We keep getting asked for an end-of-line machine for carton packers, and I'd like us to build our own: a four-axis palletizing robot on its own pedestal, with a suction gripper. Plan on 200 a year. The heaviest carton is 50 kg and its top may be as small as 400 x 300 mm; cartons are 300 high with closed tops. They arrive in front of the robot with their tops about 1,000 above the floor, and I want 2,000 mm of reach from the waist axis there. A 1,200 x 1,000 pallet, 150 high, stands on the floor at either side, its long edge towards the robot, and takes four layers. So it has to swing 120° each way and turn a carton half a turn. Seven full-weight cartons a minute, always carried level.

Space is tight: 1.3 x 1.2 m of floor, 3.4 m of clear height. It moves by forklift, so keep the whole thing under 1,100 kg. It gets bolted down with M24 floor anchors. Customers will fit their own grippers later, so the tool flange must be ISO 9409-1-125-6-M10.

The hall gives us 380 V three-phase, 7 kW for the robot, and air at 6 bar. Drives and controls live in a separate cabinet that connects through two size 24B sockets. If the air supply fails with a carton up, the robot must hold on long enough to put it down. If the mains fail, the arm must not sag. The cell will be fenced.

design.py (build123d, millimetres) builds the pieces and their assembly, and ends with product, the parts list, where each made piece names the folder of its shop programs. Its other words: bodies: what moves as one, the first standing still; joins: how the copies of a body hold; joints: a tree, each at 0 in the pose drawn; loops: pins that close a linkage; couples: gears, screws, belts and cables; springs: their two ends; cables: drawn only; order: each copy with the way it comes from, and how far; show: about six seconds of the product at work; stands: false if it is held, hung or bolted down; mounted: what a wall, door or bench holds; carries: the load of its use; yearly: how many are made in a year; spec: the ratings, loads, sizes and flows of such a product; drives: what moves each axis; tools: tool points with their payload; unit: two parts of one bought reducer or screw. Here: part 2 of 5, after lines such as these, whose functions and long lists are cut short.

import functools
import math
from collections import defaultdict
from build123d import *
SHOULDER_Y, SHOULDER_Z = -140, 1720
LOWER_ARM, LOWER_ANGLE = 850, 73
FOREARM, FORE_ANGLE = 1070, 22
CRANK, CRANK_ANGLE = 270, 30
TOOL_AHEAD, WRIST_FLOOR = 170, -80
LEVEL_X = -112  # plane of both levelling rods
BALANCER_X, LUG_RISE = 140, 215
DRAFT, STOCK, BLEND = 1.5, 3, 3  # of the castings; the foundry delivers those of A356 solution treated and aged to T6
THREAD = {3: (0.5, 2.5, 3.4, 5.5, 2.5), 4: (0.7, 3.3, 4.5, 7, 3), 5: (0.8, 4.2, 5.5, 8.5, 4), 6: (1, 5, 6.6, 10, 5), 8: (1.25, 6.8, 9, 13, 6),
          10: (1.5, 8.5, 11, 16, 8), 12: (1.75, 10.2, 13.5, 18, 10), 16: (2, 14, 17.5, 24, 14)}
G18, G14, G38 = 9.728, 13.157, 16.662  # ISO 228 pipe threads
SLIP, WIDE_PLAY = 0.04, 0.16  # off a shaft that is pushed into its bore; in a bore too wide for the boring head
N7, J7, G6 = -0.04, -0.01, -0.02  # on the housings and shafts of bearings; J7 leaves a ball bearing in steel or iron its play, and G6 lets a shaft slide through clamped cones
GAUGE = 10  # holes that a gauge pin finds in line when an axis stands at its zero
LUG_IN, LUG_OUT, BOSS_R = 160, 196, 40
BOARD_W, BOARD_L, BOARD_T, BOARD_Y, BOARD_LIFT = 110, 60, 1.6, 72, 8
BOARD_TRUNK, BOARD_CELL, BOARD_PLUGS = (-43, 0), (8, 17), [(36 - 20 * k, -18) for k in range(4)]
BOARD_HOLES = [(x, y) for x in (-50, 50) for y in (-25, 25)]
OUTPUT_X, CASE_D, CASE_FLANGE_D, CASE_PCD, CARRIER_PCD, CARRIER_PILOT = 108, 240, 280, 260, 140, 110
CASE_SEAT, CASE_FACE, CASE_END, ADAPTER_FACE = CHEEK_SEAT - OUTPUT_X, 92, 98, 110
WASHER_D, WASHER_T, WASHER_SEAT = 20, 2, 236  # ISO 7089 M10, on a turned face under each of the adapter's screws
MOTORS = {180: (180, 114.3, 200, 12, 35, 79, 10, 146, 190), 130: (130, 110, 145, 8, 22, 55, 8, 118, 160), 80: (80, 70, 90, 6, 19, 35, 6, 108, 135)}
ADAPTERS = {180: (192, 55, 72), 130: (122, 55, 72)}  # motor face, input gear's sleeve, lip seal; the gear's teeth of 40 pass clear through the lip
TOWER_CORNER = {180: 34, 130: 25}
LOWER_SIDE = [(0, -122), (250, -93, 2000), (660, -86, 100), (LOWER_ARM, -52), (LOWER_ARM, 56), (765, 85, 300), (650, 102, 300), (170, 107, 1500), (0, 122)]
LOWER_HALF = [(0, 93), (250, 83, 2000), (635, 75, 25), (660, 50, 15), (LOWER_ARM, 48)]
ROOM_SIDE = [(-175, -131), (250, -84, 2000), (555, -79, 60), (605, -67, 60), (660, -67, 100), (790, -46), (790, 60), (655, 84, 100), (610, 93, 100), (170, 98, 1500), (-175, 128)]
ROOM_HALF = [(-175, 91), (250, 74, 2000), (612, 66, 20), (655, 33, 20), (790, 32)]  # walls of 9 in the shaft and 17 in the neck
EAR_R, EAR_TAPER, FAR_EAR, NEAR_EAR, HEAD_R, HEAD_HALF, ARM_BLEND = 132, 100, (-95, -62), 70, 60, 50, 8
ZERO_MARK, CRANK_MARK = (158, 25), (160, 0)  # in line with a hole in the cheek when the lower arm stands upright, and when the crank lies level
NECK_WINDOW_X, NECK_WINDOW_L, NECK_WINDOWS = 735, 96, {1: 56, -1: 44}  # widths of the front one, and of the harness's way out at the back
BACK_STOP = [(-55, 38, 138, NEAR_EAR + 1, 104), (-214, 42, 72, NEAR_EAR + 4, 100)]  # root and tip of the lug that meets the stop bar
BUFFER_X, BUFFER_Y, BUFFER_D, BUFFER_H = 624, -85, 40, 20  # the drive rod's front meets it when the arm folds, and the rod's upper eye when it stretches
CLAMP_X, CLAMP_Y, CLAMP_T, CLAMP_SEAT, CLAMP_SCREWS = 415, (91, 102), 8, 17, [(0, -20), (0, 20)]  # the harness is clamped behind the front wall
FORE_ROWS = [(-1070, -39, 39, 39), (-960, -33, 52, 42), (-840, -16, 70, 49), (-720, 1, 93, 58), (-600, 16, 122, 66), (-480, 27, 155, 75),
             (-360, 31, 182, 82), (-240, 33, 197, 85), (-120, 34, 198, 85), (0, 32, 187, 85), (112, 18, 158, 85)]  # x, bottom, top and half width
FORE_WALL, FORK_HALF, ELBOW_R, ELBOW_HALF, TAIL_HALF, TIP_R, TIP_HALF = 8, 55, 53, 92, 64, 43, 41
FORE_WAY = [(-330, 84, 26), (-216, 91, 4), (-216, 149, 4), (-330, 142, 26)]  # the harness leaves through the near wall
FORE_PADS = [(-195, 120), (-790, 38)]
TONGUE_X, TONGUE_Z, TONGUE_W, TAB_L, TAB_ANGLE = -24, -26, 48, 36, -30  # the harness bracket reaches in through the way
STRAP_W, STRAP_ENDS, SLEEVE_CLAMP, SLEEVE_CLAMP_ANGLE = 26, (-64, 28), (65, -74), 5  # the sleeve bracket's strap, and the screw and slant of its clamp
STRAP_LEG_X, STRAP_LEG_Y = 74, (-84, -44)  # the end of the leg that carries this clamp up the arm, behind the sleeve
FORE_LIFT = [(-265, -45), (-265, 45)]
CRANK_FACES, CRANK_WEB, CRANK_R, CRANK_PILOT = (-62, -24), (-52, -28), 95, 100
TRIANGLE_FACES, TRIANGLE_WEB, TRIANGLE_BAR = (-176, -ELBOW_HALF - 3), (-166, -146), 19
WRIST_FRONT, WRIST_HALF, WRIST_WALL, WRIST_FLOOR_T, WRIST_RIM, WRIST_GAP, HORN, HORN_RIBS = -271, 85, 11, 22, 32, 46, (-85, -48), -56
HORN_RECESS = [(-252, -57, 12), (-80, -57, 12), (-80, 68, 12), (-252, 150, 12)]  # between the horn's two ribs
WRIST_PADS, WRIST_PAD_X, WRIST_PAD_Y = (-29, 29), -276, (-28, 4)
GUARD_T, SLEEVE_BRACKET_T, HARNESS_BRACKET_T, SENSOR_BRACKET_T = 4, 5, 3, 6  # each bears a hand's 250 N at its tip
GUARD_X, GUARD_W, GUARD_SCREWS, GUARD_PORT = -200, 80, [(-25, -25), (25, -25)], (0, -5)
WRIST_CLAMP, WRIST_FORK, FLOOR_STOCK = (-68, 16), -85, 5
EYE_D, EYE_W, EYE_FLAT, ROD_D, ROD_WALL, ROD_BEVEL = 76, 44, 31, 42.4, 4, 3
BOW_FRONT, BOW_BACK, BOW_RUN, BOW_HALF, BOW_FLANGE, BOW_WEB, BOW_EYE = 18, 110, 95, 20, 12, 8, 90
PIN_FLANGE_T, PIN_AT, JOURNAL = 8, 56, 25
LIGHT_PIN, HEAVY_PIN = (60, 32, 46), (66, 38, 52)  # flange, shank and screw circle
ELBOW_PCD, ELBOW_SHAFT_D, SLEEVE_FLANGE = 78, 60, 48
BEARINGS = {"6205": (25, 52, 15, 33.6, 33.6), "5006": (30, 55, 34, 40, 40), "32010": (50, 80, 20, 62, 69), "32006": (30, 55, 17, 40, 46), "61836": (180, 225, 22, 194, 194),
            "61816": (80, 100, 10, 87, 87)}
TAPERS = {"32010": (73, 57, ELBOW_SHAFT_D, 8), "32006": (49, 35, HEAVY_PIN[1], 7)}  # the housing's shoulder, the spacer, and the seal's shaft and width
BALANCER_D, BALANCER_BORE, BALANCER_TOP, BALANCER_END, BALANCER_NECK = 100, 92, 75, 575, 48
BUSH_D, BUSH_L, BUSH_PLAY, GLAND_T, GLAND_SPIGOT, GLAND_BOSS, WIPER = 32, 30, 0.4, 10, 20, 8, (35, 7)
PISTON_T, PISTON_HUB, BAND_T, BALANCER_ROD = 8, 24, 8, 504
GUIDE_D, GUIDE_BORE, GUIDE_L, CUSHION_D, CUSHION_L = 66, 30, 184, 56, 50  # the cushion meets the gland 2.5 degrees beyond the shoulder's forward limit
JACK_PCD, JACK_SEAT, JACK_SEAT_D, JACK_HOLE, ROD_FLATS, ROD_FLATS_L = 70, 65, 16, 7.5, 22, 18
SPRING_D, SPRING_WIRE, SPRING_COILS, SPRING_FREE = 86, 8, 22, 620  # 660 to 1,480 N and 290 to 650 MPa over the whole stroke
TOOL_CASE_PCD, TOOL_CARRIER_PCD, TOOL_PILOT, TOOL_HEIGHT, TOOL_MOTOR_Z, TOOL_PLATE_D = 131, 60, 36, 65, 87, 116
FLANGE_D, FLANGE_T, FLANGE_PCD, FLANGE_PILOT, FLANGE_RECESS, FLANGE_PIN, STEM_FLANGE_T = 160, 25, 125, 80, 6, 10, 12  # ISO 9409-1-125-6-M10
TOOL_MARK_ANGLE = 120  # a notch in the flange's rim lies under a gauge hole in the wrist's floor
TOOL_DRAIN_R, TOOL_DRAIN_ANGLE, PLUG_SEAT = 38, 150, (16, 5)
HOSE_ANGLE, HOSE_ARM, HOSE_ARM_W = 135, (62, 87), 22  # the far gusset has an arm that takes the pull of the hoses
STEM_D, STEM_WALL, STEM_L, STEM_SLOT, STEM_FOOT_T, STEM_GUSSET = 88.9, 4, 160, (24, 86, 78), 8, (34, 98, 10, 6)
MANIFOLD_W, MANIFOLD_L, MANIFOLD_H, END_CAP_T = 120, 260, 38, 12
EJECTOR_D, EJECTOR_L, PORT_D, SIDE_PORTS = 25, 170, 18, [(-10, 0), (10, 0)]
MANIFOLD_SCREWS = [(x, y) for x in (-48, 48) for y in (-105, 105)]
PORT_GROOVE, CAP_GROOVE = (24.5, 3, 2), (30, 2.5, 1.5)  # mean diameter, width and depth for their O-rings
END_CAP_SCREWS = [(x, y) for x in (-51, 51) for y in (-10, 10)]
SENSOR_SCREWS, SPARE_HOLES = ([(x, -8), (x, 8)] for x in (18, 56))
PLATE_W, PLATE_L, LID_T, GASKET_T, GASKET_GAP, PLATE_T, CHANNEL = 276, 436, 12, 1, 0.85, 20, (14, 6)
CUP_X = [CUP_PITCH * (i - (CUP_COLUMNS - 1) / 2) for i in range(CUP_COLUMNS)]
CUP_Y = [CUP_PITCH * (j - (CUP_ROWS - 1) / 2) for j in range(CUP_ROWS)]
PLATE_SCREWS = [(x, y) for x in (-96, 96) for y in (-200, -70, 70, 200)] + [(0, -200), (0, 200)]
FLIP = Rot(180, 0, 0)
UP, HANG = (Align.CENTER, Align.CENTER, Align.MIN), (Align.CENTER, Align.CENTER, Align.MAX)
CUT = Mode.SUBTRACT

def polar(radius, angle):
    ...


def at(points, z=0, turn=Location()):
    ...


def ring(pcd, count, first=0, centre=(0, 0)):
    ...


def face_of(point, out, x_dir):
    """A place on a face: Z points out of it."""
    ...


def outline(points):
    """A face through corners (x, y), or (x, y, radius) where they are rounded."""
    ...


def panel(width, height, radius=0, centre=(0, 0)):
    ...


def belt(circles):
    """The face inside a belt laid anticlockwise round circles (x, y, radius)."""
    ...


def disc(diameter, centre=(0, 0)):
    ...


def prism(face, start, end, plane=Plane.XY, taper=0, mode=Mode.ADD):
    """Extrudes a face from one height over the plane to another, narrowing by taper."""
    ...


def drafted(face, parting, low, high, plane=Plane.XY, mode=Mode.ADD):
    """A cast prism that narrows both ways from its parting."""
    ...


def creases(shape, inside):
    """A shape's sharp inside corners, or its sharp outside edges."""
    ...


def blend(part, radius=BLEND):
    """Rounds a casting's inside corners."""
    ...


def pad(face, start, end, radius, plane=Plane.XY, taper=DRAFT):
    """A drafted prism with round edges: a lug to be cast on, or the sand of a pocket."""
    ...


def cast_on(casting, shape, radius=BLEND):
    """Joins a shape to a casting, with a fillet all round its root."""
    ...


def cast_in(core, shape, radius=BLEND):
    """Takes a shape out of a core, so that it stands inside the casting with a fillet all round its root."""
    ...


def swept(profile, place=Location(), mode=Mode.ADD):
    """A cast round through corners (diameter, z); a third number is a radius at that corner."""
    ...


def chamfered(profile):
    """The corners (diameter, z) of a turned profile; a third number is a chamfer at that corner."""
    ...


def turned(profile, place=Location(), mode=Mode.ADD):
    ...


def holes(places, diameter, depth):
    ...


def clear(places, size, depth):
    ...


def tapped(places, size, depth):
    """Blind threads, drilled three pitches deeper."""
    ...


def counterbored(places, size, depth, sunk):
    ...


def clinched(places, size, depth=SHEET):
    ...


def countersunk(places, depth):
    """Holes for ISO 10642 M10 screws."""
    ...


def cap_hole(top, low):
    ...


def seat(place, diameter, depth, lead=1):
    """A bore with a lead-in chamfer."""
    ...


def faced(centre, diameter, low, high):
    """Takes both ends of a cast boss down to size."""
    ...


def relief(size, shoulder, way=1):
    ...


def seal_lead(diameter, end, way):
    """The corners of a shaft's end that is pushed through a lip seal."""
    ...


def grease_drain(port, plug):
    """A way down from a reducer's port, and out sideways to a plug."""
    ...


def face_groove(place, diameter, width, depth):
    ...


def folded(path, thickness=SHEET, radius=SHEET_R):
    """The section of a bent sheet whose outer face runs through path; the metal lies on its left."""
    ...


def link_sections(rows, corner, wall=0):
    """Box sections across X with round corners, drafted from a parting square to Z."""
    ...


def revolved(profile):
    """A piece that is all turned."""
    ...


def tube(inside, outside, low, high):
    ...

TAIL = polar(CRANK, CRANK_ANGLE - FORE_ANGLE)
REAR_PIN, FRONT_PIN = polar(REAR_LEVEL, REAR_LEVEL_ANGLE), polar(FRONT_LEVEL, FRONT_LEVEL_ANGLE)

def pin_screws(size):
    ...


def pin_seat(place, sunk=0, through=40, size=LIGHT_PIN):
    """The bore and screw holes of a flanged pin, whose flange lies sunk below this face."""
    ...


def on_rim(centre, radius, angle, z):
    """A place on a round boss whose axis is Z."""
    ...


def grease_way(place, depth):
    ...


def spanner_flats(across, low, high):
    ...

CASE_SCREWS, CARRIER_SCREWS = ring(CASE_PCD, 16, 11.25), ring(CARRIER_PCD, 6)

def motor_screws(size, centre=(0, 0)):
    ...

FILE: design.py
def make_encoder_board():
    with BuildPart() as board:
        Box(BOARD_W, BOARD_L, BOARD_T, align=UP)
        holes(at(BOARD_HOLES, BOARD_T), 3.2, BOARD_T)
        holes([Pos(*BOARD_CELL) * p for p in at([(-23.2, 6), (23.2, -6)], BOARD_T)], 2.6, BOARD_T)  # for the AA cell's holder
    return board.part


# ================================================================ shoulder and elbow drives
def motor_flange(size):
    half, cut = size / 2, size / 12
    return outline([p for i, j in ((1, 1), (-1, 1), (-1, -1), (1, -1)) for p in [(i * half, j * (half - cut)), (i * (half - cut), j * half)][::i * j]])


def adapter_bore(size):
    face, sleeve, seal = ADAPTERS[size]
    floor, pilot = min(face - 8, 120), MOTORS[size][1]
    return [(pilot, face, 1), (pilot, floor), (seal, floor, 0.5), (seal, floor - 8), (sleeve + 4, floor - 8), (sleeve + 4, CASE_END + 2), (CASE_D, CASE_END + 2), (CASE_D, CASE_FACE, 1)]


ADAPTER_GREASE = [(0, 106), (0, -106)]  # fill and drain


def adapter_tower(size, stock=0, hollow=True):
    face = ADAPTERS[size][0]
    prism(panel(size + 6, size + 6, TOWER_CORNER[size]), ADAPTER_FACE, face + stock, taper=DRAFT)
    if hollow and size == 180:  # cored out
        swept([(0, 123), (156, 123, 8), (156, face - 14, 8), (0, face - 14)], mode=CUT)


def adapter(size):
    """The flange that closes a reducer and carries its motor."""
    face, screw = ADAPTERS[size][0], MOTORS[size][3]
    with BuildPart() as part:
        prism(disc(CASE_FLANGE_D), CASE_FACE, ADAPTER_FACE)
        adapter_tower(size)
        blend(part.part)
        bore = adapter_bore(size)
        turned([(0, face), (bore[0][0] + 2, face), (bore[0][0], face - 1), *bore[1:-1], (CASE_D, CASE_FACE + 1), (CASE_D + 2, CASE_FACE), (0, CASE_FACE)], mode=CUT)
        clear(at(CASE_SCREWS, ADAPTER_FACE), 10, ADAPTER_FACE - CASE_FACE)
        turned(tube(WASHER_SEAT, CASE_FLANGE_D, ADAPTER_FACE - WASHER_T, face), mode=CUT)
        tapped(at(motor_screws(size), face), screw, 2 * screw - 1)
        holes(at(ADAPTER_GREASE, ADAPTER_FACE), 10, ADAPTER_FACE - CASE_END)
    return part.part


def make_shoulder_adapter():
    return adapter(180)


def make_elbow_adapter():
    return adapter(130)


# ================================================================ lower arm
HUB_SCREWS = ring(CARRIER_PCD, 6, 30)  # M16, like the carrier's: either ring holds 6,000 N m by friction
ARM_PHASE = CRANK_ANGLE - LOWER_ANGLE
HUB_ACCESS, HUB_ACCESS_D = ring(CARRIER_PCD, 6, 30 + ARM_PHASE), 26
ARM_SCREWS = ring(CARRIER_PCD, 6, ARM_PHASE)
CLAMP_IN, CLAMP_OUT = face_of((CLAMP_X, CLAMP_Y[0], 0), (0, -1, 0), (-1, 0, 0)), face_of((CLAMP_X, CLAMP_Y[1], 0), (0, 1, 0), (1, 0, 0))
BUFFER_AT, HEAD_NIPPLE = face_of((BUFFER_X, BUFFER_Y, 0), (0, -1, 0), (1, 0, 0)), on_rim((LOWER_ARM, 0), HEAD_R, 60, 0)
NEAR_PAD = [(0, 0, EAR_R), (118, 0, 60)]
ARM_TOOLING = [(x, y) for x in (205, 590) for y in (-50, 70)]  # drilled to screw the casting to the mill's table, and filled before it is painted


def both_sides(half):
    return outline([*half, *[(x, -z, *radius) for x, z, *radius in half[::-1]]])


@functools.cache
def lower_arm_skin():
    """Its foot and its head are left wide, and are faced afterwards."""
    with BuildPart() as skin:
        drafted(both_sides(LOWER_HALF), 0, -EAR_R, EAR_R, Plane.XZ)
        prism(outline(LOWER_SIDE), -OUTPUT_X, OUTPUT_X, mode=Mode.INTERSECT)
        fillet([edge for edge in creases(skin.part, False) if 5 < edge.center().X < LOWER_ARM - 5], 14)
        prism(disc(2 * HEAD_R, (LOWER_ARM, 0)), -HEAD_HALF - 2 * ARM_BLEND, HEAD_HALF + 2 * ARM_BLEND)
        prism(disc(2 * EAR_R), FAR_EAR[0] - 2 * ARM_BLEND, NEAR_EAR - 20)
        prism(belt(NEAR_PAD), NEAR_EAR - 20, OUTPUT_X + 2 * ARM_BLEND)
        blend(skin.part, ARM_BLEND)
        cast_on(skin, loft([Plane.XZ.offset(-y) * panel(x1 - x0, z1 - z0, 5, ((x0 + x1) / 2, (z0 + z1) / 2)) for y, x0, x1, z0, z1 in BACK_STOP], ruled=True, mode=Mode.PRIVATE), 6)
    return skin.part


@functools.cache
def lower_arm_room():
    """The core: the hollow of the shaft, the fork for the crank, and the windows."""
    far, end = FAR_EAR[1], ROOM_HALF[0][0]
    with BuildPart() as room:
        drafted(both_sides(ROOM_HALF), 0, -EAR_R, EAR_R, Plane.XZ)
        prism(outline(ROOM_SIDE), -OUTPUT_X, OUTPUT_X, mode=Mode.INTERSECT)
        for z, out in ((far, -1), (NEAR_EAR, 1)):  # the ears taper into the side walls
            prism(outline([(end, z), (EAR_R, z, 40), (EAR_R + EAR_TAPER, z + 30 * out), (end, 120 * out)]), -165, 165, Plane.XZ, mode=CUT)
        fillet([edge for edge in creases(room.part, False) if 0 < edge.center().X < CLAMP_X and abs((edge % 0.5).Y) > 0.9], 40)
        fillet([edge for edge in creases(room.part, False) if edge.center().X > end + 5], 10)
        cast_in(room, Plane(CLAMP_IN) * prism(panel(34, 76, 8), 0, -12, mode=Mode.PRIVATE))
        prism(outline([(end, far), (22, far, 12), (22, 28, 12), (-62, NEAR_EAR, 30), (end, NEAR_EAR)]), -165, 0, Plane.XZ)
        prism(outline([(end, far), (EAR_R, far, 40), (190, -68, 40), (355, -68, 25), (355, 30, 25), (140, 30, 30), (100, NEAR_EAR, 30), (end, NEAR_EAR)]), 0, 165, Plane.XZ)
        for side, width in NECK_WINDOWS.items():
            prism(panel(NECK_WINDOW_L, width, width / 2 - 2, (NECK_WINDOW_X, 0)), -30 * side, -130 * side, Plane.XZ)
    return room.part


@functools.cache
def lower_arm_body():
    in_window = lambda point: abs(point.X - NECK_WINDOW_X) < NECK_WINDOW_L / 2 + 1 and abs(point.Z) < NECK_WINDOWS[1] / 2 + 1
    with BuildPart() as part:
        add(lower_arm_skin())
        seats = [pad(disc(BUFFER_D + 8), 10, 0, BLEND, Plane(BUFFER_AT))] + [pad(disc(CLAMP_SEAT, screw), 10, 0, BLEND, Plane(CLAMP_OUT)) for screw in CLAMP_SCREWS]
        add([lower_arm_room(), *seats], mode=CUT)
        fillet([edge for edge in creases(part.part, False) if in_window(edge.center())], 5)  # no edge chafes the harness
    return part.part


def taper_depth(name):
    """From the housing's face, past the seal, to the outer end of a taper bearing."""
    return TAPERS[name][3] + 1


def taper_seats(centre, low, high, name):
    """Seats for a pair of taper bearings, back to back against a shoulder, and for their seals."""
    _, outside, width, *_ = BEARINGS[name]
    seat(Pos(*centre, high), outside + N7, width + taper_depth(name))
    seat(Pos(*centre, low) * FLIP, outside + N7, width + taper_depth(name))
    holes([Pos(*centre, high)], TAPERS[name][0], high - low)


def make_lower_arm():
    with BuildPart() as arm:
        add(lower_arm_body())
        faced((0, 0), 4 * EAR_R, FAR_EAR[0], OUTPUT_X)
        faced((LOWER_ARM, 0), 2 * (HEAD_R + ARM_BLEND), -HEAD_HALF, HEAD_HALF)
        turned([(0, OUTPUT_X), (CARRIER_PILOT - SLIP, OUTPUT_X), (CARRIER_PILOT - SLIP, OUTPUT_X + 5, 1), (0, OUTPUT_X + 5)])
        holes([Pos(0, 0, OUTPUT_X + 5)], 70, OUTPUT_X + 5 - NEAR_EAR)
        holes(at(ARM_SCREWS, OUTPUT_X), 16, OUTPUT_X - NEAR_EAR)
        holes(at(HUB_ACCESS, OUTPUT_X), HUB_ACCESS_D, OUTPUT_X - NEAR_EAR)  # for the crank's screws
        holes(at([ZERO_MARK], OUTPUT_X), GAUGE, 16)
        holes(at(ARM_TOOLING, OUTPUT_X), 6, 2 * OUTPUT_X)
        seat(Pos(0, 0, FAR_EAR[0]) * FLIP, BEARINGS["61836"][1] + N7, FAR_EAR[1] - FAR_EAR[0] + 1)
        holes([BUFFER_AT], 8, 22)
        clear([CLAMP_OUT * p for p in at(CLAMP_SCREWS)], 5, CLAMP_Y[1] - CLAMP_Y[0])
        taper_seats((LOWER_ARM, 0), -HEAD_HALF, HEAD_HALF, "32010")
        grease_way(HEAD_NIPPLE, HEAD_R)
    return arm.part


def make_clamp_plate():
    with BuildPart() as plate:
        prism(panel(22, 60, 4), 0, CLAMP_T)
        holes(at([(0, 0), *CLAMP_SCREWS], CLAMP_T), 5, CLAMP_T)
    return plate.part


# ================================================================ crank
CRANK_PIN_Z = -PIN_AT
HUB = [(70, -OUTPUT_X - 5, 1), (CARRIER_PILOT - SLIP, -OUTPUT_X - 5, 1), (CARRIER_PILOT - SLIP, -OUTPUT_X), (190, -OUTPUT_X, 1), (190, CRANK_FACES[0] - 22), (180, CRANK_FACES[0] - 22),
       (180, CRANK_FACES[0], 1), (CRANK_PILOT - SLIP, CRANK_FACES[0]), (CRANK_PILOT - SLIP, CRANK_FACES[0] + 6, 1), (70, CRANK_FACES[0] + 6, 1)]


@functools.cache
def crank_body(stock=0):
    parting = sum(CRANK_WEB) / 2
    with BuildPart() as part:
        drafted(belt([(0, 0, CRANK_R - 12), (CRANK, 0, BOSS_R - 8)]), parting, *CRANK_WEB)
        drafted(disc(2 * CRANK_R), parting, CRANK_FACES[0] - stock, CRANK_FACES[1] + stock)
        drafted(disc(2 * BOSS_R, (CRANK, 0)), parting, CRANK_PIN_Z - stock, CRANK_FACES[1] + stock)
        blend(part.part)
    return part.part


def make_crank():
    with BuildPart() as crank:
        add(crank_body())
        seat(Pos(0, 0, CRANK_FACES[0]) * FLIP, CRANK_PILOT, CRANK_FACES[1] - CRANK_FACES[0])
        clear(at(HUB_SCREWS, CRANK_FACES[1]), 16, CRANK_FACES[1] - CRANK_FACES[0])
        pin_seat(Pos(CRANK, 0, CRANK_PIN_Z) * FLIP, size=HEAVY_PIN)
        holes(at([CRANK_MARK], CRANK_WEB[1]), GAUGE, CRANK_WEB[1] - CRANK_WEB[0])
    return crank.part


def make_crank_hub():
    with BuildPart() as hub:
        turned(HUB)
        holes(at(CARRIER_SCREWS, CRANK_FACES[0]), 16, OUTPUT_X + CRANK_FACES[0])
        holes(at(HUB_SCREWS, CRANK_FACES[0]), 16, OUTPUT_X + CRANK_FACES[0])
    return hub.part


# ================================================================ forearm
def fore_half(x):
    (x0, *_, h0), (x1, *_, h1) = next(pair for pair in zip(FORE_ROWS, FORE_ROWS[1:]) if pair[1][0] >= x)
    return h0 + (h1 - h0) * (x - x0) / (x1 - x0)


FORE_PAD_PLACES = [Pos(x, y, round(fore_half(x)) + 6) for x, y in FORE_PADS]
BRACKET_SCREWS = [(0, 9), (0, -9)]
FORE_TOOLING = [*FORE_PADS, (-60, 165), (-330, 60), (20, 150), (-985, 4)]  # drilled to screw the casting to the mill's table, and filled before it is painted
ELBOW_SCREWS, TIP_NIPPLE = ring(ELBOW_PCD, 6), on_rim((-FOREARM, 0), TIP_R, -120, 0)
TAIL_CHORD = [(-95, -39), (250, -39), (250, 225), (105, 225)]  # here the side walls are thick, and lead the tail's pull to the elbow
FORE_LIFT_PLACES = [face_of((x, 197, z), (0, 1, 0), (1, 0, 0)) for x, z in FORE_LIFT]


@functools.cache
def forearm_skin():
    """Its bosses are left wide, and are faced afterwards."""
    tail = prism(belt([(*TAIL, BOSS_R + 3), (195, 80, 42), (100, 125, 26), (100, 54, 26)]), 0, TAIL_HALF, taper=DRAFT, mode=Mode.PRIVATE)
    with BuildPart() as skin:
        loft(link_sections(FORE_ROWS, 7))
        split(bisect_by=Plane.XY)
        prism(disc(2 * TIP_R, (-FOREARM, 0)), 0, TIP_HALF + ARM_BLEND, taper=DRAFT)
        prism(disc(2 * ELBOW_R + 4), 0, ELBOW_HALF + STOCK, taper=DRAFT)
        add(tail.fillet(5, tail.faces().sort_by(Axis.Z)[-1].edges()))
        blend(skin.part, 5)
        mirror(about=Plane.XY)
        for place in FORE_PAD_PLACES:
            prism(panel(28, 48, 8), -12, 0, Plane(place), DRAFT)
        blend(skin.part)
    return skin.part


@functools.cache
def forearm_room():
    """The core: the hollow of the beam, the forks for lower arm and drive rod, and the windows."""
    inside, slot = TAIL_HALF - FORE_WALL - 2, EYE_W / 2 + 3
    with BuildPart() as room:
        loft(link_sections([(-1005, -35, 46, 40), *FORE_ROWS[1:-1], (100, 20, 160, 85)], 8, FORE_WALL))
        split(bisect_by=Plane.XY)
        add(pad(outline(TAIL_CHORD), 110, FORK_HALF + 1, 10, taper=0), mode=CUT)
        fillet([edge for edge in creases(room.part, False) if edge.center().Z > 1], 5)
        mirror(about=Plane.XY)
        add(pad(outline([(-185, -95), (155, -95), (155, 60, 20), (90, 120, 20), (-185, 120, 20)]), -FORK_HALF, FORK_HALF, 8, taper=0))
        add(pad(belt([(188, 80, 31), (92, 124, 18), (92, 62, 18)]), -inside, inside, 6, taper=0))
        add(pad(outline([(160, -45), (350, -45), (350, 150), (260, 150), (205, 60, 30)]), -slot, slot, 6, taper=0))
        prism(outline(FORE_WAY), 40, 125)
        prism(panel(70, 40, 18, (-890, 0)), -10, 65, Plane.XZ)  # core print
    return room.part


def make_forearm():
    with BuildPart() as arm:
        add(forearm_skin())
        add(forearm_room(), mode=CUT)
        faced((-FOREARM, 0), 2 * (TIP_R + ARM_BLEND), -TIP_HALF, TIP_HALF)
        faced((0, 0), 2 * (ELBOW_R + ARM_BLEND), -ELBOW_HALF, ELBOW_HALF)
        taper_seats((-FOREARM, 0), -TIP_HALF, TIP_HALF, "32006")
        grease_way(TIP_NIPPLE, TIP_R)
        seat(Pos(0, 0, ELBOW_HALF), ELBOW_SHAFT_D, 2 * ELBOW_HALF)
        tapped(at(ELBOW_SCREWS, ELBOW_HALF), 8, 20)
        pin_seat(Pos(*TAIL, TAIL_HALF), PIN_FLANGE_T, 2 * TAIL_HALF, HEAVY_PIN)
        holes([Pos(*TAIL, -TAIL_HALF) * FLIP], SLEEVE_FLANGE + 1, PIN_FLANGE_T)
        tapped([place * p for place in FORE_PAD_PLACES for p in at(BRACKET_SCREWS)], 5, 9)
        holes(at(FORE_TOOLING, 100), 6, 200)
        holes(FORE_LIFT_PLACES, 22, 20)  # for the lifting sling's hooks
    return arm.part


# ================================================================ triangle and wrist
TOOLING_HOLES = [(x * share, y * share) for x, y in (REAR_PIN, FRONT_PIN) for share in (0.25, 0.75)]  # hold it for machining
TRIANGLE_BOSS = (LEVEL_X - PIN_AT - PIN_FLANGE_T, LEVEL_X - EYE_W / 2 - 2)
HUB_NIPPLE = on_rim((0, 0), ELBOW_R + 0.5, -120, sum(TRIANGLE_FACES) / 2)

@functools.cache
def triangle_body(stock=0):
    parting, corners = sum(TRIANGLE_WEB) / 2, [(0, 0), REAR_PIN, FRONT_PIN]
    with BuildPart() as part:
        drafted(belt([(*corner, TRIANGLE_BAR) for corner in corners]), parting, *TRIANGLE_WEB)
        window = Face(outline(corners).outer_wire().offset_2d(-TRIANGLE_BAR - 18).offset_2d(18))
        for end in TRIANGLE_WEB:
            prism(window, end, parting, taper=DRAFT, mode=CUT)
        drafted(disc(2 * ELBOW_R + 2), parting, TRIANGLE_FACES[0] - stock, TRIANGLE_FACES[1] + stock)
        for pin in corners[1:]:
            drafted(disc(2 * BOSS_R, pin), parting, TRIANGLE_BOSS[0] - stock, TRIANGLE_BOSS[1] + stock)
        blend(part.part)
    return part.part


def make_triangle():
    with BuildPart() as triangle:
        add(triangle_body())
        taper_seats((0, 0), *TRIANGLE_FACES, "32010")
        grease_way(HUB_NIPPLE, ELBOW_R)
        holes(at(TOOLING_HOLES, TRIANGLE_WEB[1]), 6.6, TRIANGLE_WEB[1] - TRIANGLE_WEB[0])
        for pin in (REAR_PIN, FRONT_PIN):
            pin_seat(Pos(*pin, TRIANGLE_BOSS[0]) * FLIP, PIN_FLANGE_T)
    return triangle.part


WRIST_BOTTOM = face_of((-TOOL_AHEAD, WRIST_FLOOR, 0), (0, -1, 0), (0, 0, 1))
WRIST_PAD_HOLES = [face_of((WRIST_PAD_X, y, z), (-1, 0, 0), (0, 1, 0)) for z in WRIST_PADS for y in WRIST_PAD_Y]
GUARD, FLOOR_CLIP = Pos(GUARD_X, 0, WRIST_HALF), face_of((WRIST_FORK, WRIST_FLOOR + WRIST_FLOOR_T / 2, -10), (1, 0, 0), (0, 1, 0))
WRIST_TOOLING = [(x, 46) for x in (-228, -170, -112)]  # in the far wall; they hold it for machining
TOOL_CASE_SCREWS, TOOL_MARK = ring(TOOL_CASE_PCD, 12, 15), polar(FLANGE_D / 2, -TOOL_MARK_ANGLE)


@functools.cache
def wrist_skin():
    (hx, hy), low, front = FRONT_PIN, WRIST_FLOOR - FLOOR_STOCK, WRIST_FRONT
    side = belt([(0, 0, TIP_R + 3), (hx + 6, hy - 4, 26), (front - 30, low + 6, 6), (-80, low + 30, 30)])
    with BuildPart() as skin:
        drafted((side - outline([(front, -100), (front, 75, 200), (hx - 26, hy), (-400, hy), (-400, -100)])).face(), 0, -WRIST_HALF, WRIST_HALF)
        for face, radius in zip(skin.faces().filter_by(Plane.XY).sort_by(Axis.Z), (12, 30)):
            fillet(face.edges().sort_by_distance((front, 0, 0))[0], radius)
        cast_on(skin, prism(disc(2 * BOSS_R + 4, FRONT_PIN), HORN[1] + 12, HORN[0] - 8, taper=DRAFT, mode=Mode.PRIVATE), 6)
        prism(panel(200, 200, centre=FRONT_PIN), HORN[0], -120, mode=CUT)
        for z in WRIST_PADS:
            cast_on(skin, prism(belt([(y, z, 9) for y in WRIST_PAD_Y]), front + 4, WRIST_PAD_X, Plane.YZ, mode=Mode.PRIVATE))
    return skin.part


@functools.cache
def wrist_room():
    """The core: what lies over the rim, the room for the motor, the recess in the horn, and the fork."""
    near, front, floor = WRIST_HALF - WRIST_WALL, WRIST_FRONT + WRIST_WALL + 1, WRIST_FLOOR + WRIST_FLOOR_T
    with BuildPart() as room:
        prism(outline([(WRIST_RIM - 1, 100), (WRIST_RIM + 1, 25, 70), (112, HORN_RIBS - 1, 60), (250, HORN_RIBS - 1), (250, 100)]), -350, 60, Plane.YZ)
        cast_in(room, prism(disc(2 * BOSS_R, FRONT_PIN), HORN[0], HORN[1] + STOCK, mode=Mode.PRIVATE), 6)
        prism(outline([(-200, 0), (70, 0), (70, TIP_R + 4), (-20, TIP_R + 4, 100), (-130, WRIST_RIM - 1)]), 0, 110, taper=DRAFT, mode=CUT)  # the rim rises to the near ear
        add(pad(outline([(-40, 40), (-95, near, 20), (front, near, 19), (front, HORN_RIBS, 8), (-75, HORN_RIBS, 20), (-35, -40)]), -floor, -138, 6, Plane.XZ, 0))
        add(pad(outline(HORN_RECESS), -30, -near, 6))
        prism(panel(-2 * WRIST_FORK, 2 * WRIST_GAP, 10), 100, -130, Plane.XZ)
    return room.part


def make_wrist_housing():
    with BuildPart() as wrist:
        add(wrist_skin())
        add(wrist_room(), mode=CUT)
        prism(panel(400, 200, centre=(-130, 0)), -WRIST_FLOOR, 100, Plane.XZ, mode=CUT)
        prism(disc(2 * BOSS_R + 2, FRONT_PIN), HORN[1], 0, mode=CUT)
        seat(WRIST_BOTTOM, TOOL_PLATE_D, WRIST_FLOOR_T + 2)
        tapped([FLOOR_CLIP], 5, 8)
        tapped([WRIST_BOTTOM * p for p in at(TOOL_CASE_SCREWS)], 6, 16)
        holes([WRIST_BOTTOM * Pos(*TOOL_MARK)], GAUGE, WRIST_FLOOR_T)
        seat(Pos(0, 0, WRIST_HALF), HEAVY_PIN[1], 2 * WRIST_HALF)
        tapped(at(pin_screws(HEAVY_PIN), WRIST_HALF), 5, 14)
        pin_seat(Pos(*FRONT_PIN, HORN[1]), PIN_FLANGE_T)
        holes([GUARD * p for p in at(GUARD_SCREWS)], 5, WRIST_WALL)
        holes([GUARD * Pos(*GUARD_PORT)], G14, WRIST_WALL)
        tapped([Pos(*WRIST_CLAMP, WRIST_HALF)], 5, 12)
        holes(WRIST_PAD_HOLES, 6, WRIST_WALL + 6)
        holes(at(WRIST_TOOLING, -WRIST_HALF, FLIP), 6.6, WRIST_WALL + 2)
    return wrist.part


def make_wrist_guard():
    with BuildPart() as guard:
        prism(folded([(116, -135), (116, -52), (64, GUARD_T), (-40, GUARD_T)], GUARD_T, 2 * GUARD_T), -GUARD_W / 2, GUARD_W / 2, Plane.YZ)
        clear(at(GUARD_SCREWS, GUARD_T), 5, GUARD_T)
        holes(at([GUARD_PORT], GUARD_T), 22, GUARD_T)
        holes(at([(5, 38)], GUARD_T), 18, GUARD_T)
        holes([face_of((x, 116, -100), (0, 1, 0), (1, 0, 0)) for x in (-20, 20)], 9, GUARD_T)
    return guard.part


BRACKET_CLIP = Pos(*SLEEVE_CLAMP, SLEEVE_BRACKET_T) * Rot(0, 0, 180 + SLEEVE_CLAMP_ANGLE)
TAB_CLIP = Pos(TONGUE_X, 0, TONGUE_Z) * Rot(0, -TAB_ANGLE, 0) * Pos(TAB_L - 14, -14) * FLIP * Rot(0, 0, -10)


def make_sleeve_bracket():
    half, (bottom, top), (low, high) = STRAP_W / 2, STRAP_ENDS, STRAP_LEG_Y
    with BuildPart() as bracket:
        prism(outline([(-half, top, 3), (-half, bottom, 3), (STRAP_LEG_X, low, 3), (STRAP_LEG_X, high, 3), (half, high, 8), (half, top, 3)]), 0, SLEEVE_BRACKET_T)
        clear(at(BRACKET_SCREWS, SLEEVE_BRACKET_T), 5, SLEEVE_BRACKET_T)
        holes([BRACKET_CLIP], 5, SLEEVE_BRACKET_T)
    return bracket.part


def make_harness_bracket():
    thick, (run, drop) = HARNESS_BRACKET_T, polar(TAB_L, TAB_ANGLE)
    with BuildPart() as bracket:
        prism(panel(28, 76, 3), 0, thick)
        prism(folded([(0, thick), (TONGUE_X, thick), (TONGUE_X, TONGUE_Z), (TONGUE_X + run, TONGUE_Z + drop)], thick, thick), -TONGUE_W / 2, TONGUE_W / 2, Plane.XZ)
        clear(at(BRACKET_SCREWS, thick), 5, thick)
        clinched([TAB_CLIP], 5, thick)
    return bracket.part


# ================================================================ rods and pivots
def eye_bore(name, width, fit):
    """A seat for bearings of this width, from a DIN 472 groove down to a shoulder."""
    d, z = BEARINGS[name][1], width / 2
    return [(d + fit, EYE_W / 2, 1), (d + fit, z + 2.15), (d + 3, z + 2.15), (d + 3, z), (d + fit, z), (d + fit, -z), (d - 6, -z), (d - 6, -EYE_W / 2, 0.5)]


EYE = [(EYE_D, -EYE_W / 2, 1), (EYE_D, EYE_W / 2, 1), *eye_bore("6205", 30, J7)]
EYE_SPIGOT = ROD_D - 2 * ROD_WALL - 0.4  # centres the tube and backs its V seam
DRIVE_EYE, DRIVE_EYES = eye_bore("5006", BEARINGS["5006"][2], J7), [(0, 0), (LOWER_ARM, 0)]
BOW_HOLES = [(LOWER_ARM * share, -(BOW_FRONT + BOW_BACK) / 2) for share in (0.18, 0.4, 0.6, 0.82)]  # hold it for machining


def make_rod_eye():
    with BuildPart() as eye:
        turned(EYE)
        prism(panel(EYE_D, EYE_D) - disc(EYE_SPIGOT), EYE_FLAT, EYE_D, Plane.YZ, mode=CUT)
    return eye.part


def rod_profile(length):
    return [(ROD_D - 2 * ROD_WALL, EYE_FLAT), (ROD_D, EYE_FLAT, ROD_BEVEL), (ROD_D, length - EYE_FLAT, ROD_BEVEL), (ROD_D - 2 * ROD_WALL, length - EYE_FLAT)]


def straight_rod(length):
    with BuildPart() as rod:
        turned(rod_profile(length), Rot(0, 90, 0))
    return rod.part


def make_upper_rod():
    return straight_rod(FOREARM)


def make_rear_rod():
    return straight_rod(LOWER_ARM)


@functools.cache
def drive_rod_body(stock=0):
    both_ends = lambda corners: outline([*corners, *[(LOWER_ARM - x, *rest) for x, *rest in corners[::-1]]])
    bow = both_ends([(BOW_RUN, -BOW_FRONT, 80), polar(BOW_EYE / 2 - 2, 50), polar(BOW_EYE / 2 - 2, -125), (BOW_RUN, -BOW_BACK, 90)])
    pocket = both_ends([(BOW_RUN + 20, -BOW_FRONT - BOW_FLANGE, 30), (BOW_RUN + 20, BOW_FLANGE - BOW_BACK, 30)])
    with BuildPart() as part:
        drafted(bow, 0, -BOW_HALF, BOW_HALF)
        for eye in DRIVE_EYES:
            drafted(disc(BOW_EYE, eye), 0, -EYE_W / 2 - stock, EYE_W / 2 + stock)
        for i in (1, -1):
            prism(pocket, i * BOW_HALF, i * BOW_WEB / 2, taper=3, mode=CUT)
        fillet([edge for face in part.faces().filter_by(Plane.XY).filter_by_position(Axis.Z, -BOW_WEB, BOW_WEB) for edge in face.edges()], 2 * BLEND)
    return part.part


def make_drive_rod():
    with BuildPart() as rod:
        add(drive_rod_body())
        for eye in DRIVE_EYES:
            corners = chamfered([(EYE_D, EYE_W / 2), *DRIVE_EYE[:-1], DRIVE_EYE[-1][:2]])[1:]
            turned([(0, EYE_W / 2), *corners, (0, -EYE_W / 2)], Pos(*eye), CUT)
        holes(at(BOW_HOLES, BOW_WEB / 2), 6.6, BOW_WEB)
    return rod.part


def pin_profile(size, shank_l, journal, journal_l, sealed=False):
    """A flanged pin, from the flange's underside down."""
    (flange, shank, _), end = size, -shank_l - journal_l
    shoulder = seal_lead(shank - SLIP, -shank_l, 1) if sealed else [(shank - SLIP, -shank_l, 0.5)]
    return [(0, end), (journal, end, 1), (journal, -shank_l), *shoulder, (shank - SLIP, 0), (flange, 0, 0.5), (flange, PIN_FLANGE_T, 1), (0, PIN_FLANGE_T)]


def cap_profile(spigot, spigot_l, outside):
    """A cap that clamps the bearings on an overhung pin."""
    return [(spigot, 0, 0.3), (spigot, spigot_l), (outside, spigot_l, 0.3), (outside, 8, 0.5), *cap_hole(8, 0)]


def sleeve_profile(flange, outside, length, bore, sealed=False):
    """A flanged sleeve that carries the far end of a pin and clamps its bearings."""
    nose = seal_lead(outside - SLIP, -length, 1) if sealed else [(outside - SLIP, -length, 0.5)]
    return [(bore + SLIP, -length, 0.5), *nose, (outside - SLIP, 0.5), (flange, 0.5, 0.5), (flange, PIN_FLANGE_T, 1), *cap_hole(PIN_FLANGE_T, -2), (bore + SLIP, -2)]


def spacer_profile(name, low, high):
    """The tube between the cones of a pair. It is ground to suit them, so each pair has its own preload however hard the end screw clamps."""
    half = (high - low) / 2 - taper_depth(name) - BEARINGS[name][2]
    return [(*corner, 0.3) for corner in tube(BEARINGS[name][0] + 0.3, TAPERS[name][1], -half, half)]


HEAVY_BORE, HEAVY_W = BEARINGS["5006"][0], BEARINGS["5006"][2]
HEAVY_SHANK, WRIST_CONE, HEAD_CONE = PIN_AT - HEAVY_W / 2, TIP_HALF - taper_depth("32006"), HEAD_HALF - taper_depth("32010")
WRIST_SHANK, STUB = WRIST_HALF - WRIST_CONE, [BALANCER_X + i * (BUSH_L + BUSH_PLAY) / 2 for i in (-1, 1)]
LINK_PIN = pin_profile(LIGHT_PIN, PIN_AT - 15, JOURNAL, 29.8)
CRANK_PIN = pin_profile(HEAVY_PIN, HEAVY_SHANK, HEAVY_BORE, HEAVY_W - 0.2)
TAIL_PIN = pin_profile(HEAVY_PIN, HEAVY_SHANK, HEAVY_BORE, HEAVY_W + HEAVY_SHANK - 3)
WRIST_SHAFT = pin_profile(HEAVY_PIN, WRIST_SHANK, 30 + G6, 2 * WRIST_CONE + WRIST_SHANK - 3, sealed=True)
BALANCER_PIN = [*pin_profile(LIGHT_PIN, LUG_OUT - STUB[1], JOURNAL, BUSH_L + BUSH_PLAY)[1:-1], *cap_hole(PIN_FLANGE_T, STUB[0] - LUG_OUT)]
TAIL_SLEEVE = sleeve_profile(SLEEVE_FLANGE, HEAVY_PIN[1], HEAVY_SHANK, HEAVY_BORE)
WRIST_SLEEVE = sleeve_profile(*HEAVY_PIN[:2], WRIST_SHANK, 30, sealed=True)
PIN_CAP, CRANK_CAP = cap_profile(LIGHT_PIN[1], 2, 45), cap_profile(HEAVY_PIN[1], 4, 42)  # the crank's lies on the circlip's side: 2 above the clip, and inside its lugs
STOP_CAP = cap_profile(LIGHT_PIN[1], 2, 40)  # carries the waist's stop pad, and stays off the block while the pad is squeezed
PIN_NUT, PIN_NUT_FLATS = [(10, 0), (42, 0, 0.5), (42, 10, 0.5), (10, 10)], 36
ELBOW_CAP_Z = TRIANGLE_FACES[0] - 2
ELBOW_CAP = sleeve_profile(78, ELBOW_SHAFT_D, taper_depth("32010") + 2, 50, sealed=True)
TRIANGLE_CONE = TRIANGLE_FACES[1] - taper_depth("32010")
ELBOW_SLEEVE = [(50 + SLIP, TRIANGLE_CONE, 0.5), *seal_lead(ELBOW_SHAFT_D - SLIP, TRIANGLE_CONE, 1), *seal_lead(ELBOW_SHAFT_D - SLIP, -HEAD_CONE, -1)[::-1], (50 + SLIP, -HEAD_CONE, 0.5)]
ELBOW_END = ELBOW_CAP_Z + 3
ELBOW_SHAFT = [(0, ELBOW_END), (50 + G6, ELBOW_END, 1), (50 + G6, HEAD_CONE), *seal_lead(ELBOW_SHAFT_D - SLIP, HEAD_CONE, 1), (ELBOW_SHAFT_D - SLIP, ELBOW_HALF), (98, ELBOW_HALF, 0.5), (98, ELBOW_HALF + 12, 1),
               (40, ELBOW_HALF + 12), (40, STUB[0], 1), (JOURNAL, STUB[0]), (JOURNAL, STUB[1], 1), (0, STUB[1])]
ELBOW_SPACER, TRIANGLE_SPACER, WRIST_SPACER = spacer_profile("32010", -HEAD_HALF, HEAD_HALF), spacer_profile("32010", *TRIANGLE_FACES), spacer_profile("32006", -TIP_HALF, TIP_HALF)


def flanged_pin(profile, size):
    with BuildPart() as pin:
        turned(profile)
        if profile[0][0] == 0:
            tapped([Pos(0, 0, profile[0][1]) * FLIP], 10, 22)
        counterbored(at(pin_screws(size), PIN_FLANGE_T), 5, PIN_FLANGE_T, 5)
    return pin.part


def make_link_pin():
    return flanged_pin(LINK_PIN, LIGHT_PIN)


def make_balancer_pin():  # a screw from outside draws the nut against its inner end
    return flanged_pin(BALANCER_PIN, LIGHT_PIN)


def make_crank_pin():
    return flanged_pin(CRANK_PIN, HEAVY_PIN)


def make_tail_pin():
    return flanged_pin(TAIL_PIN, HEAVY_PIN)


def make_wrist_shaft():
    return flanged_pin(WRIST_SHAFT, HEAVY_PIN)


def make_elbow_shaft():
    with BuildPart() as shaft:
        turned(ELBOW_SHAFT)
        tapped([Pos(0, 0, ELBOW_END) * FLIP, Pos(0, 0, STUB[1])], 10, 22)
        counterbored(at(ELBOW_SCREWS, ELBOW_HALF + 12), 8, 12, 8)
    return shaft.part


def make_tail_sleeve():
    return revolved(TAIL_SLEEVE)


def make_wrist_sleeve():
    return revolved(WRIST_SLEEVE)


def make_elbow_sleeve():
    return revolved(ELBOW_SLEEVE)


def make_pin_cap():
    return revolved(PIN_CAP)


def make_crank_cap():
    return revolved(CRANK_CAP)


def make_stop_cap():
    return revolved(STOP_CAP)


def make_elbow_cap():
    return revolved(ELBOW_CAP)


def make_pin_nut():
    with BuildPart() as nut:
        turned(PIN_NUT)
        spanner_flats(PIN_NUT_FLATS, 5, 10)
    return nut.part


def make_elbow_spacer():
    return revolved(ELBOW_SPACER)


def make_triangle_spacer():
    return revolved(TRIANGLE_SPACER)


def make_wrist_spacer():
    return revolved(WRIST_SPACER)


# ================================================================ balancer
BALANCER_HEAD = [(0, BALANCER_NECK - 16), (16, BALANCER_NECK - 16, 1.2), (16, BALANCER_NECK), (44, BALANCER_NECK), (BALANCER_D, BALANCER_TOP - 5), (BALANCER_D, BALANCER_TOP),
                 (BALANCER_BORE - 0.3, BALANCER_TOP), (BALANCER_BORE - 0.3, BALANCER_TOP + 4, 1), (0, BALANCER_TOP + 4)]
GLAND_SCREWS = [Rot(0, 0, a) * face_of((BALANCER_D / 2, 0, BALANCER_END - GLAND_SPIGOT / 2), (1, 0, 0), (0, 1, 0)) for a in (45, 135, 225, 315)]
GLAND_SEAT, GLAND_END = BALANCER_END - GLAND_SPIGOT, BALANCER_END + GLAND_T
GLAND = [(BUSH_D, GLAND_SEAT - GLAND_BOSS, 0.5), (GUIDE_D, GLAND_SEAT - GLAND_BOSS, 1), (GUIDE_D, GLAND_SEAT), (BALANCER_BORE - 0.3, GLAND_SEAT, 1), (BALANCER_BORE - 0.3, BALANCER_END),
         (BALANCER_D, BALANCER_END), (BALANCER_D, GLAND_END, 1), (WIPER[0], GLAND_END, 0.5), (WIPER[0], GLAND_END - WIPER[1]), (BUSH_D, GLAND_END - WIPER[1], 0.5)]
GLAND_VENTS = ring(54, 4)
# The gland is pressed home against 640 N and screwed, which shuts the spring in with the piston on the head. Two M10 dog-point screws through the head then enter the piston's holes:
# they hold it while the lower eye is tightened, and jack the rod out until the pins slide in or out without load. Plugs take their place in service
BALANCER_JACKS = ring(JACK_PCD, 2, 90)
PISTON = [(16, 0, 1), (BALANCER_BORE - 4, 0, 1), (BALANCER_BORE - 4, PISTON_T, 0.5), (36, PISTON_T), (36, PISTON_HUB, 1), (16, PISTON_HUB, 1)]
GUIDE_END, CUSHION_BORE = PISTON_T + BAND_T + GUIDE_L, JOURNAL - 0.1
SPRING_GUIDE = [(36.4, PISTON_T, 0.5), (BALANCER_BORE - 0.8, PISTON_T, 0.5), (BALANCER_BORE - 0.8, PISTON_T + BAND_T, 0.5), (GUIDE_D, PISTON_T + BAND_T), (GUIDE_D, GUIDE_END, 4), (GUIDE_BORE, GUIDE_END),
                (GUIDE_BORE, PISTON_HUB), (36.4, PISTON_HUB)]  # its rim is the piston's wear band, and its stem keeps the spring off the tube
ROD_SHOULDER = BALANCER_ROD - PISTON_HUB + BALANCER_NECK
ROD_FLATS_Z = ROD_SHOULDER - 15  # inside the spring's guide, where the rod never meets its bush
PISTON_ROD = [(0, BALANCER_NECK - 16), (16, BALANCER_NECK - 16, 1.2), (16, BALANCER_NECK), (JOURNAL, BALANCER_NECK, 0.5), (JOURNAL, ROD_SHOULDER, 0.5), (16, ROD_SHOULDER),
              (16, ROD_SHOULDER + 22, 1.2), (0, ROD_SHOULDER + 22)]
ELBOW = (SHOULDER_Y + polar(LOWER_ARM, LOWER_ANGLE)[0], SHOULDER_Z + polar(LOWER_ARM, LOWER_ANGLE)[1])
LUG = (SHOULDER_Y, SHOULDER_Z + LUG_RISE)
BALANCER_SPAN = math.dist(ELBOW, LUG)
SPRING_SEAT = BALANCER_SPAN - ROD_SHOULDER - PISTON_HUB + PISTON_T + BAND_T
SPRING_FITTED = GLAND_SEAT - SPRING_SEAT
EYE_OUTLINE = [(0, 0, 28), (BALANCER_NECK - 4, -15, 4), (BALANCER_NECK - 4, 15, 4)]


def make_balancer_eye():
    with BuildPart() as eye:
        prism(belt(EYE_OUTLINE), -14.5, 14.5)
        seat(Pos(0, 0, 14.5), BUSH_D, 29, 0.5)
        tapped([face_of((BALANCER_NECK, 0, 0), (1, 0, 0), (0, 1, 0))], 16, 19)
    return eye.part


def make_balancer_tube():
    with BuildPart() as pipe:
        turned(tube(BALANCER_BORE, BALANCER_D, BALANCER_TOP, BALANCER_END))
        holes(GLAND_SCREWS, 8.4, 6)
    return pipe.part


def make_balancer_head():
    with BuildPart() as head:
        turned(BALANCER_HEAD)
        relief(16, BALANCER_NECK, -1)
        holes(at(BALANCER_JACKS, JACK_SEAT), JACK_SEAT_D, JACK_SEAT - BALANCER_NECK)
        holes(at(BALANCER_JACKS, JACK_SEAT, FLIP), 10, 20)
    return head.part


def make_balancer_gland():
    with BuildPart() as gland:
        turned(GLAND)
        tapped(GLAND_SCREWS, 8, 18)
        holes(at(GLAND_VENTS, GLAND_END), 6, GLAND_T + GLAND_SPIGOT + GLAND_BOSS)
    return gland.part


def make_spring_guide():
    return revolved(SPRING_GUIDE)


def make_balancer_cushion():
    return revolved(tube(CUSHION_BORE, CUSHION_D, 0, CUSHION_L))


def make_piston():
    with BuildPart() as piston:
        turned(PISTON)
        holes(at(BALANCER_JACKS, PISTON_T), JACK_HOLE, PISTON_T)
    return piston.part


def make_piston_rod():
    with BuildPart() as rod:
        turned(PISTON_ROD)
        relief(16, BALANCER_NECK, -1)
        relief(16, ROD_SHOULDER)
        spanner_flats(ROD_FLATS, ROD_FLATS_Z - ROD_FLATS_L / 2, ROD_FLATS_Z + ROD_FLATS_L / 2)
    return rod.part


def make_balancer_spring():
    return revolved(tube(SPRING_D - 2 * SPRING_WIRE, SPRING_D, 0, SPRING_FITTED))


# ================================================================ tool axis and gripper
TOOL_PLATE = [(105, TOOL_HEIGHT - 6, 0.5), (145, TOOL_HEIGHT - 6, 0.5), (145, TOOL_HEIGHT, 0.5), (TOOL_PLATE_D - WIDE_PLAY, TOOL_HEIGHT), (TOOL_PLATE_D - WIDE_PLAY, TOOL_MOTOR_Z, 1), (MOTORS[80][1], TOOL_MOTOR_Z, 0.5),
              (MOTORS[80][1], TOOL_MOTOR_Z - 5), (42, TOOL_MOTOR_Z - 5, 0.5), (42, TOOL_MOTOR_Z - 12), (34, TOOL_MOTOR_Z - 12), (34, TOOL_HEIGHT + 1), (105, TOOL_HEIGHT + 1)]
TOOL_FLANGE = [(0, FLANGE_RECESS - FLANGE_T), (FLANGE_PILOT, FLANGE_RECESS - FLANGE_T), (FLANGE_PILOT, -FLANGE_T, 0.5), (FLANGE_D, -FLANGE_T, 1), (FLANGE_D, 0, 1), (TOOL_PILOT - SLIP, 0),
               (TOOL_PILOT - SLIP, 4, 0.5), (0, 4)]
STEM_TOP = -FLANGE_T - STEM_FLANGE_T
STEM_FLANGE = [(68, STEM_TOP, 0.5), (FLANGE_D - 6, STEM_TOP, 1), (FLANGE_D - 6, -FLANGE_T, 0.5), (FLANGE_PILOT - SLIP, -FLANGE_T), (FLANGE_PILOT - SLIP, 5 - FLANGE_T, 0.5), (68, 5 - FLANGE_T, 0.5)]
TOOL_GREASE = ring(95, 2)  # fill and vent
TOOL_DRAIN, TOOL_DRAIN_PLUG = polar(TOOL_DRAIN_R, TOOL_DRAIN_ANGLE), on_rim((0, 0), FLANGE_D / 2 - PLUG_SEAT[1], TOOL_DRAIN_ANGLE, -FLANGE_T / 2)
TOOL_CARRIER_SCREWS, FLANGE_SCREWS = ring(TOOL_CARRIER_PCD, 6), ring(FLANGE_PCD, 6)
FLANGE_DOWEL, CARRIER_HEADS_Z = (0, FLANGE_PCD / 2), -8
MANIFOLD_TOP = STEM_TOP - STEM_L - STEM_FOOT_T
LID_TOP = MANIFOLD_TOP - MANIFOLD_H
PLATE_TOP = LID_TOP - LID_T - GASKET_GAP
MANIFOLD_ENDS = [face_of((0, i * MANIFOLD_L / 2, -MANIFOLD_H / 2), (0, i, 0), (-i, 0, 0)) for i in (-1, 1)]
MANIFOLD_SIDE = face_of((MANIFOLD_W / 2, 0, -MANIFOLD_H / 2), (1, 0, 0), (0, 1, 0))
MANIFOLD_PORTS = [face_of((-MANIFOLD_W / 2, 0, -MANIFOLD_H / 2), (-1, 0, 0), (0, 1, 0)) * p for p in at(SIDE_PORTS)]  # for the vacuum switch and the blow-off
CUPS = [(x, y) for x in CUP_X for y in CUP_Y]
CHANNELS = [((x, CUP_Y[0]), (x, CUP_Y[-1])) for x in CUP_X] + [((CUP_X[0], 0), (CUP_X[-1], 0))]


def make_wrist_motor_plate():
    with BuildPart() as plate:
        turned(TOOL_PLATE)
        clear(at(TOOL_CASE_SCREWS, TOOL_HEIGHT), 6, 6)
        tapped(at(motor_screws(80), TOOL_MOTOR_Z), 6, 14)
        holes(at(TOOL_GREASE, TOOL_MOTOR_Z), 10, TOOL_MOTOR_Z - TOOL_HEIGHT)
    return plate.part


def make_tool_flange():
    with BuildPart() as flange:
        turned(TOOL_FLANGE)
        counterbored(at(TOOL_CARRIER_SCREWS, -FLANGE_T, FLIP), 10, FLANGE_T, FLANGE_T + CARRIER_HEADS_Z)
        holes(at(FLANGE_SCREWS), 10, FLANGE_T)
        holes(at([FLANGE_DOWEL]), FLANGE_PIN, FLANGE_T)
        holes([FLIP * Pos(*TOOL_MARK) * FLIP], GAUGE, 8)
        grease_drain(Pos(*TOOL_DRAIN), TOOL_DRAIN_PLUG)
        holes([TOOL_DRAIN_PLUG * FLIP], PLUG_SEAT[0], PLUG_SEAT[1] + 1)
    return flange.part


def make_stem_flange():
    with BuildPart() as flange:
        turned(STEM_FLANGE)
        countersunk(at(FLANGE_SCREWS, STEM_TOP, FLIP), STEM_FLANGE_T)
        holes(at([FLANGE_DOWEL], -FLANGE_T), FLANGE_PIN - 0.03, STEM_FLANGE_T)
    return flange.part


def make_stem_tube():
    width, length, height = STEM_SLOT
    with BuildPart() as stem:
        turned(tube(STEM_D - 2 * STEM_WALL, STEM_D, 0, STEM_L))
        for plane in (Plane.XZ, Plane.YZ):
            prism(belt([(0, height + i * (length - width) / 2, width / 2) for i in (-1, 1)]), -STEM_D, STEM_D, plane, mode=CUT)
    return stem.part


def make_stem_gusset():
    reach, height, top, thickness = STEM_GUSSET
    with BuildPart() as gusset:
        prism(outline([(0, 0), (reach, 0), (reach, 6), (top, height), (0, height)]), -thickness / 2, thickness / 2)
    return gusset.part


def make_hose_gusset():
    (x, y), thickness = HOSE_ARM, STEM_GUSSET[3]
    with BuildPart() as gusset:
        add(make_stem_gusset())
        prism(outline([(0, y - HOSE_ARM_W / 2), (x + 12, y - HOSE_ARM_W / 2, 10), (x + 12, y + HOSE_ARM_W / 2, 10), (0, y + HOSE_ARM_W / 2)]), -thickness / 2, thickness / 2)
        holes(at([HOSE_ARM], thickness / 2), 5, thickness)
    return gusset.part


def make_stem_foot():
    with BuildPart() as foot:
        prism(panel(MANIFOLD_W, MANIFOLD_L - 20, 6), 0, STEM_FOOT_T)
        holes(at(FLANGE_SCREWS, STEM_FOOT_T), 14, STEM_FOOT_T)  # a driver reaches the flange's screws through these
        clear(at(MANIFOLD_SCREWS, STEM_FOOT_T), 8, STEM_FOOT_T)
    return foot.part


def make_manifold():
    with BuildPart() as manifold:
        Box(MANIFOLD_W, MANIFOLD_L, MANIFOLD_H, align=HANG)
        turned([(0, 0), (EJECTOR_D + 1.5, 0), (EJECTOR_D, -0.75), (EJECTOR_D, -EJECTOR_L), (EJECTOR_D - 0.5, -EJECTOR_L), (0, -EJECTOR_L - 0.3 * (EJECTOR_D - 0.5))], MANIFOLD_ENDS[1], CUT)
        holes(MANIFOLD_ENDS[:1], PORT_D, MANIFOLD_L)
        holes([Pos(0, 0, -MANIFOLD_H) * FLIP], PORT_D, MANIFOLD_H / 2)
        tapped(MANIFOLD_PORTS, G18, 11)
        holes(MANIFOLD_PORTS, 6, MANIFOLD_W / 2)
        face_groove(Pos(0, 0, -MANIFOLD_H) * FLIP, *PORT_GROOVE)
        clear(at(MANIFOLD_SCREWS), 8, MANIFOLD_H)
        tapped([end * p for end in MANIFOLD_ENDS for p in at(END_CAP_SCREWS)], 4, 12)
        tapped([MANIFOLD_SIDE * p for p in at(SENSOR_SCREWS + SPARE_HOLES)], 5, 13)
    return manifold.part


def make_end_cap():
    with BuildPart() as cap:
        Box(MANIFOLD_W, MANIFOLD_H, END_CAP_T, align=UP)
        holes([Pos(0, 0, END_CAP_T)], G38, END_CAP_T)
        face_groove(FLIP, *CAP_GROOVE)
        counterbored(at(END_CAP_SCREWS, END_CAP_T), 4, END_CAP_T, 4)
    return cap.part


def make_sensor_bracket():
    with BuildPart() as bracket:
        x = SENSOR_SCREWS[0][0]
        prism(panel(34, 104, 3, (x, 35)), 0, SENSOR_BRACKET_T)
        prism(belt([(x, 26, 6), (x, 74, 6)]), 0, SENSOR_BRACKET_T, mode=CUT)
        clear(at(SENSOR_SCREWS, SENSOR_BRACKET_T), 5, SENSOR_BRACKET_T)
    return bracket.part

def make_plate_lid():
    with BuildPart() as lid:
        prism(panel(PLATE_W, PLATE_L, 4), -LID_T, 0)
        holes([Location()], PORT_D, LID_T)
        clear(at(MANIFOLD_SCREWS), 8, LID_T)
        counterbored(at(PLATE_SCREWS), 6, LID_T, 6)
    return lid.part


def make_gasket():
    with BuildPart() as gasket:
        prism(panel(PLATE_W - 2, PLATE_L - 2, 4), 0, GASKET_T)
        holes([Pos(0, 0, GASKET_T)], PORT_D, GASKET_T)
        clear(at(MANIFOLD_SCREWS, GASKET_T), 8, GASKET_T)
        clear(at(PLATE_SCREWS, GASKET_T), 6, GASKET_T)
    return gasket.part


def make_cup_plate():
    width, depth = CHANNEL
    with BuildPart() as plate:
        prism(panel(PLATE_W, PLATE_L, 4), -PLATE_T, 0)
        for a, b in CHANNELS:
            prism(belt([(*a, width / 2), (*b, width / 2)]), 0, -depth, mode=CUT)
        holes(at(CUPS), G18, PLATE_T)
        holes(at(MANIFOLD_SCREWS), 8, PLATE_T)
        holes(at(PLATE_SCREWS), 6, PLATE_T)
    return plate.part


# ================================================================ bought parts
def hex_socket(across, top, depth):
    prism(Face(Wire.make_polygon(ring(across / math.cos(math.pi / 6), 6))), top, top - depth, mode=CUT)


def make_screw(size, length):
    head, key = THREAD[size][3:]
    with BuildPart() as screw:
        turned([(0, -length), (size, -length, 0.6), (size, 0), (head, 0), (head, size, size / 10), (0, size)])
        hex_socket(key, size, 0.55 * size)
    return screw.part


def make_button_screw(size, length):
    head, high, key = {4: (7.6, 2.2, 2.5), 5: (9.5, 2.75, 3), 8: (14, 4.4, 5)}[size]
    with BuildPart() as screw:
        turned([(0, -length), (size, -length, 0.5), (size, 0), (head, 0), (head, 0.15 * high), (0.9 * head, 0.4 * high), (0.45 * head, high), (0, high)])
        hex_socket(key, high, 0.6 * high)
    return screw.part
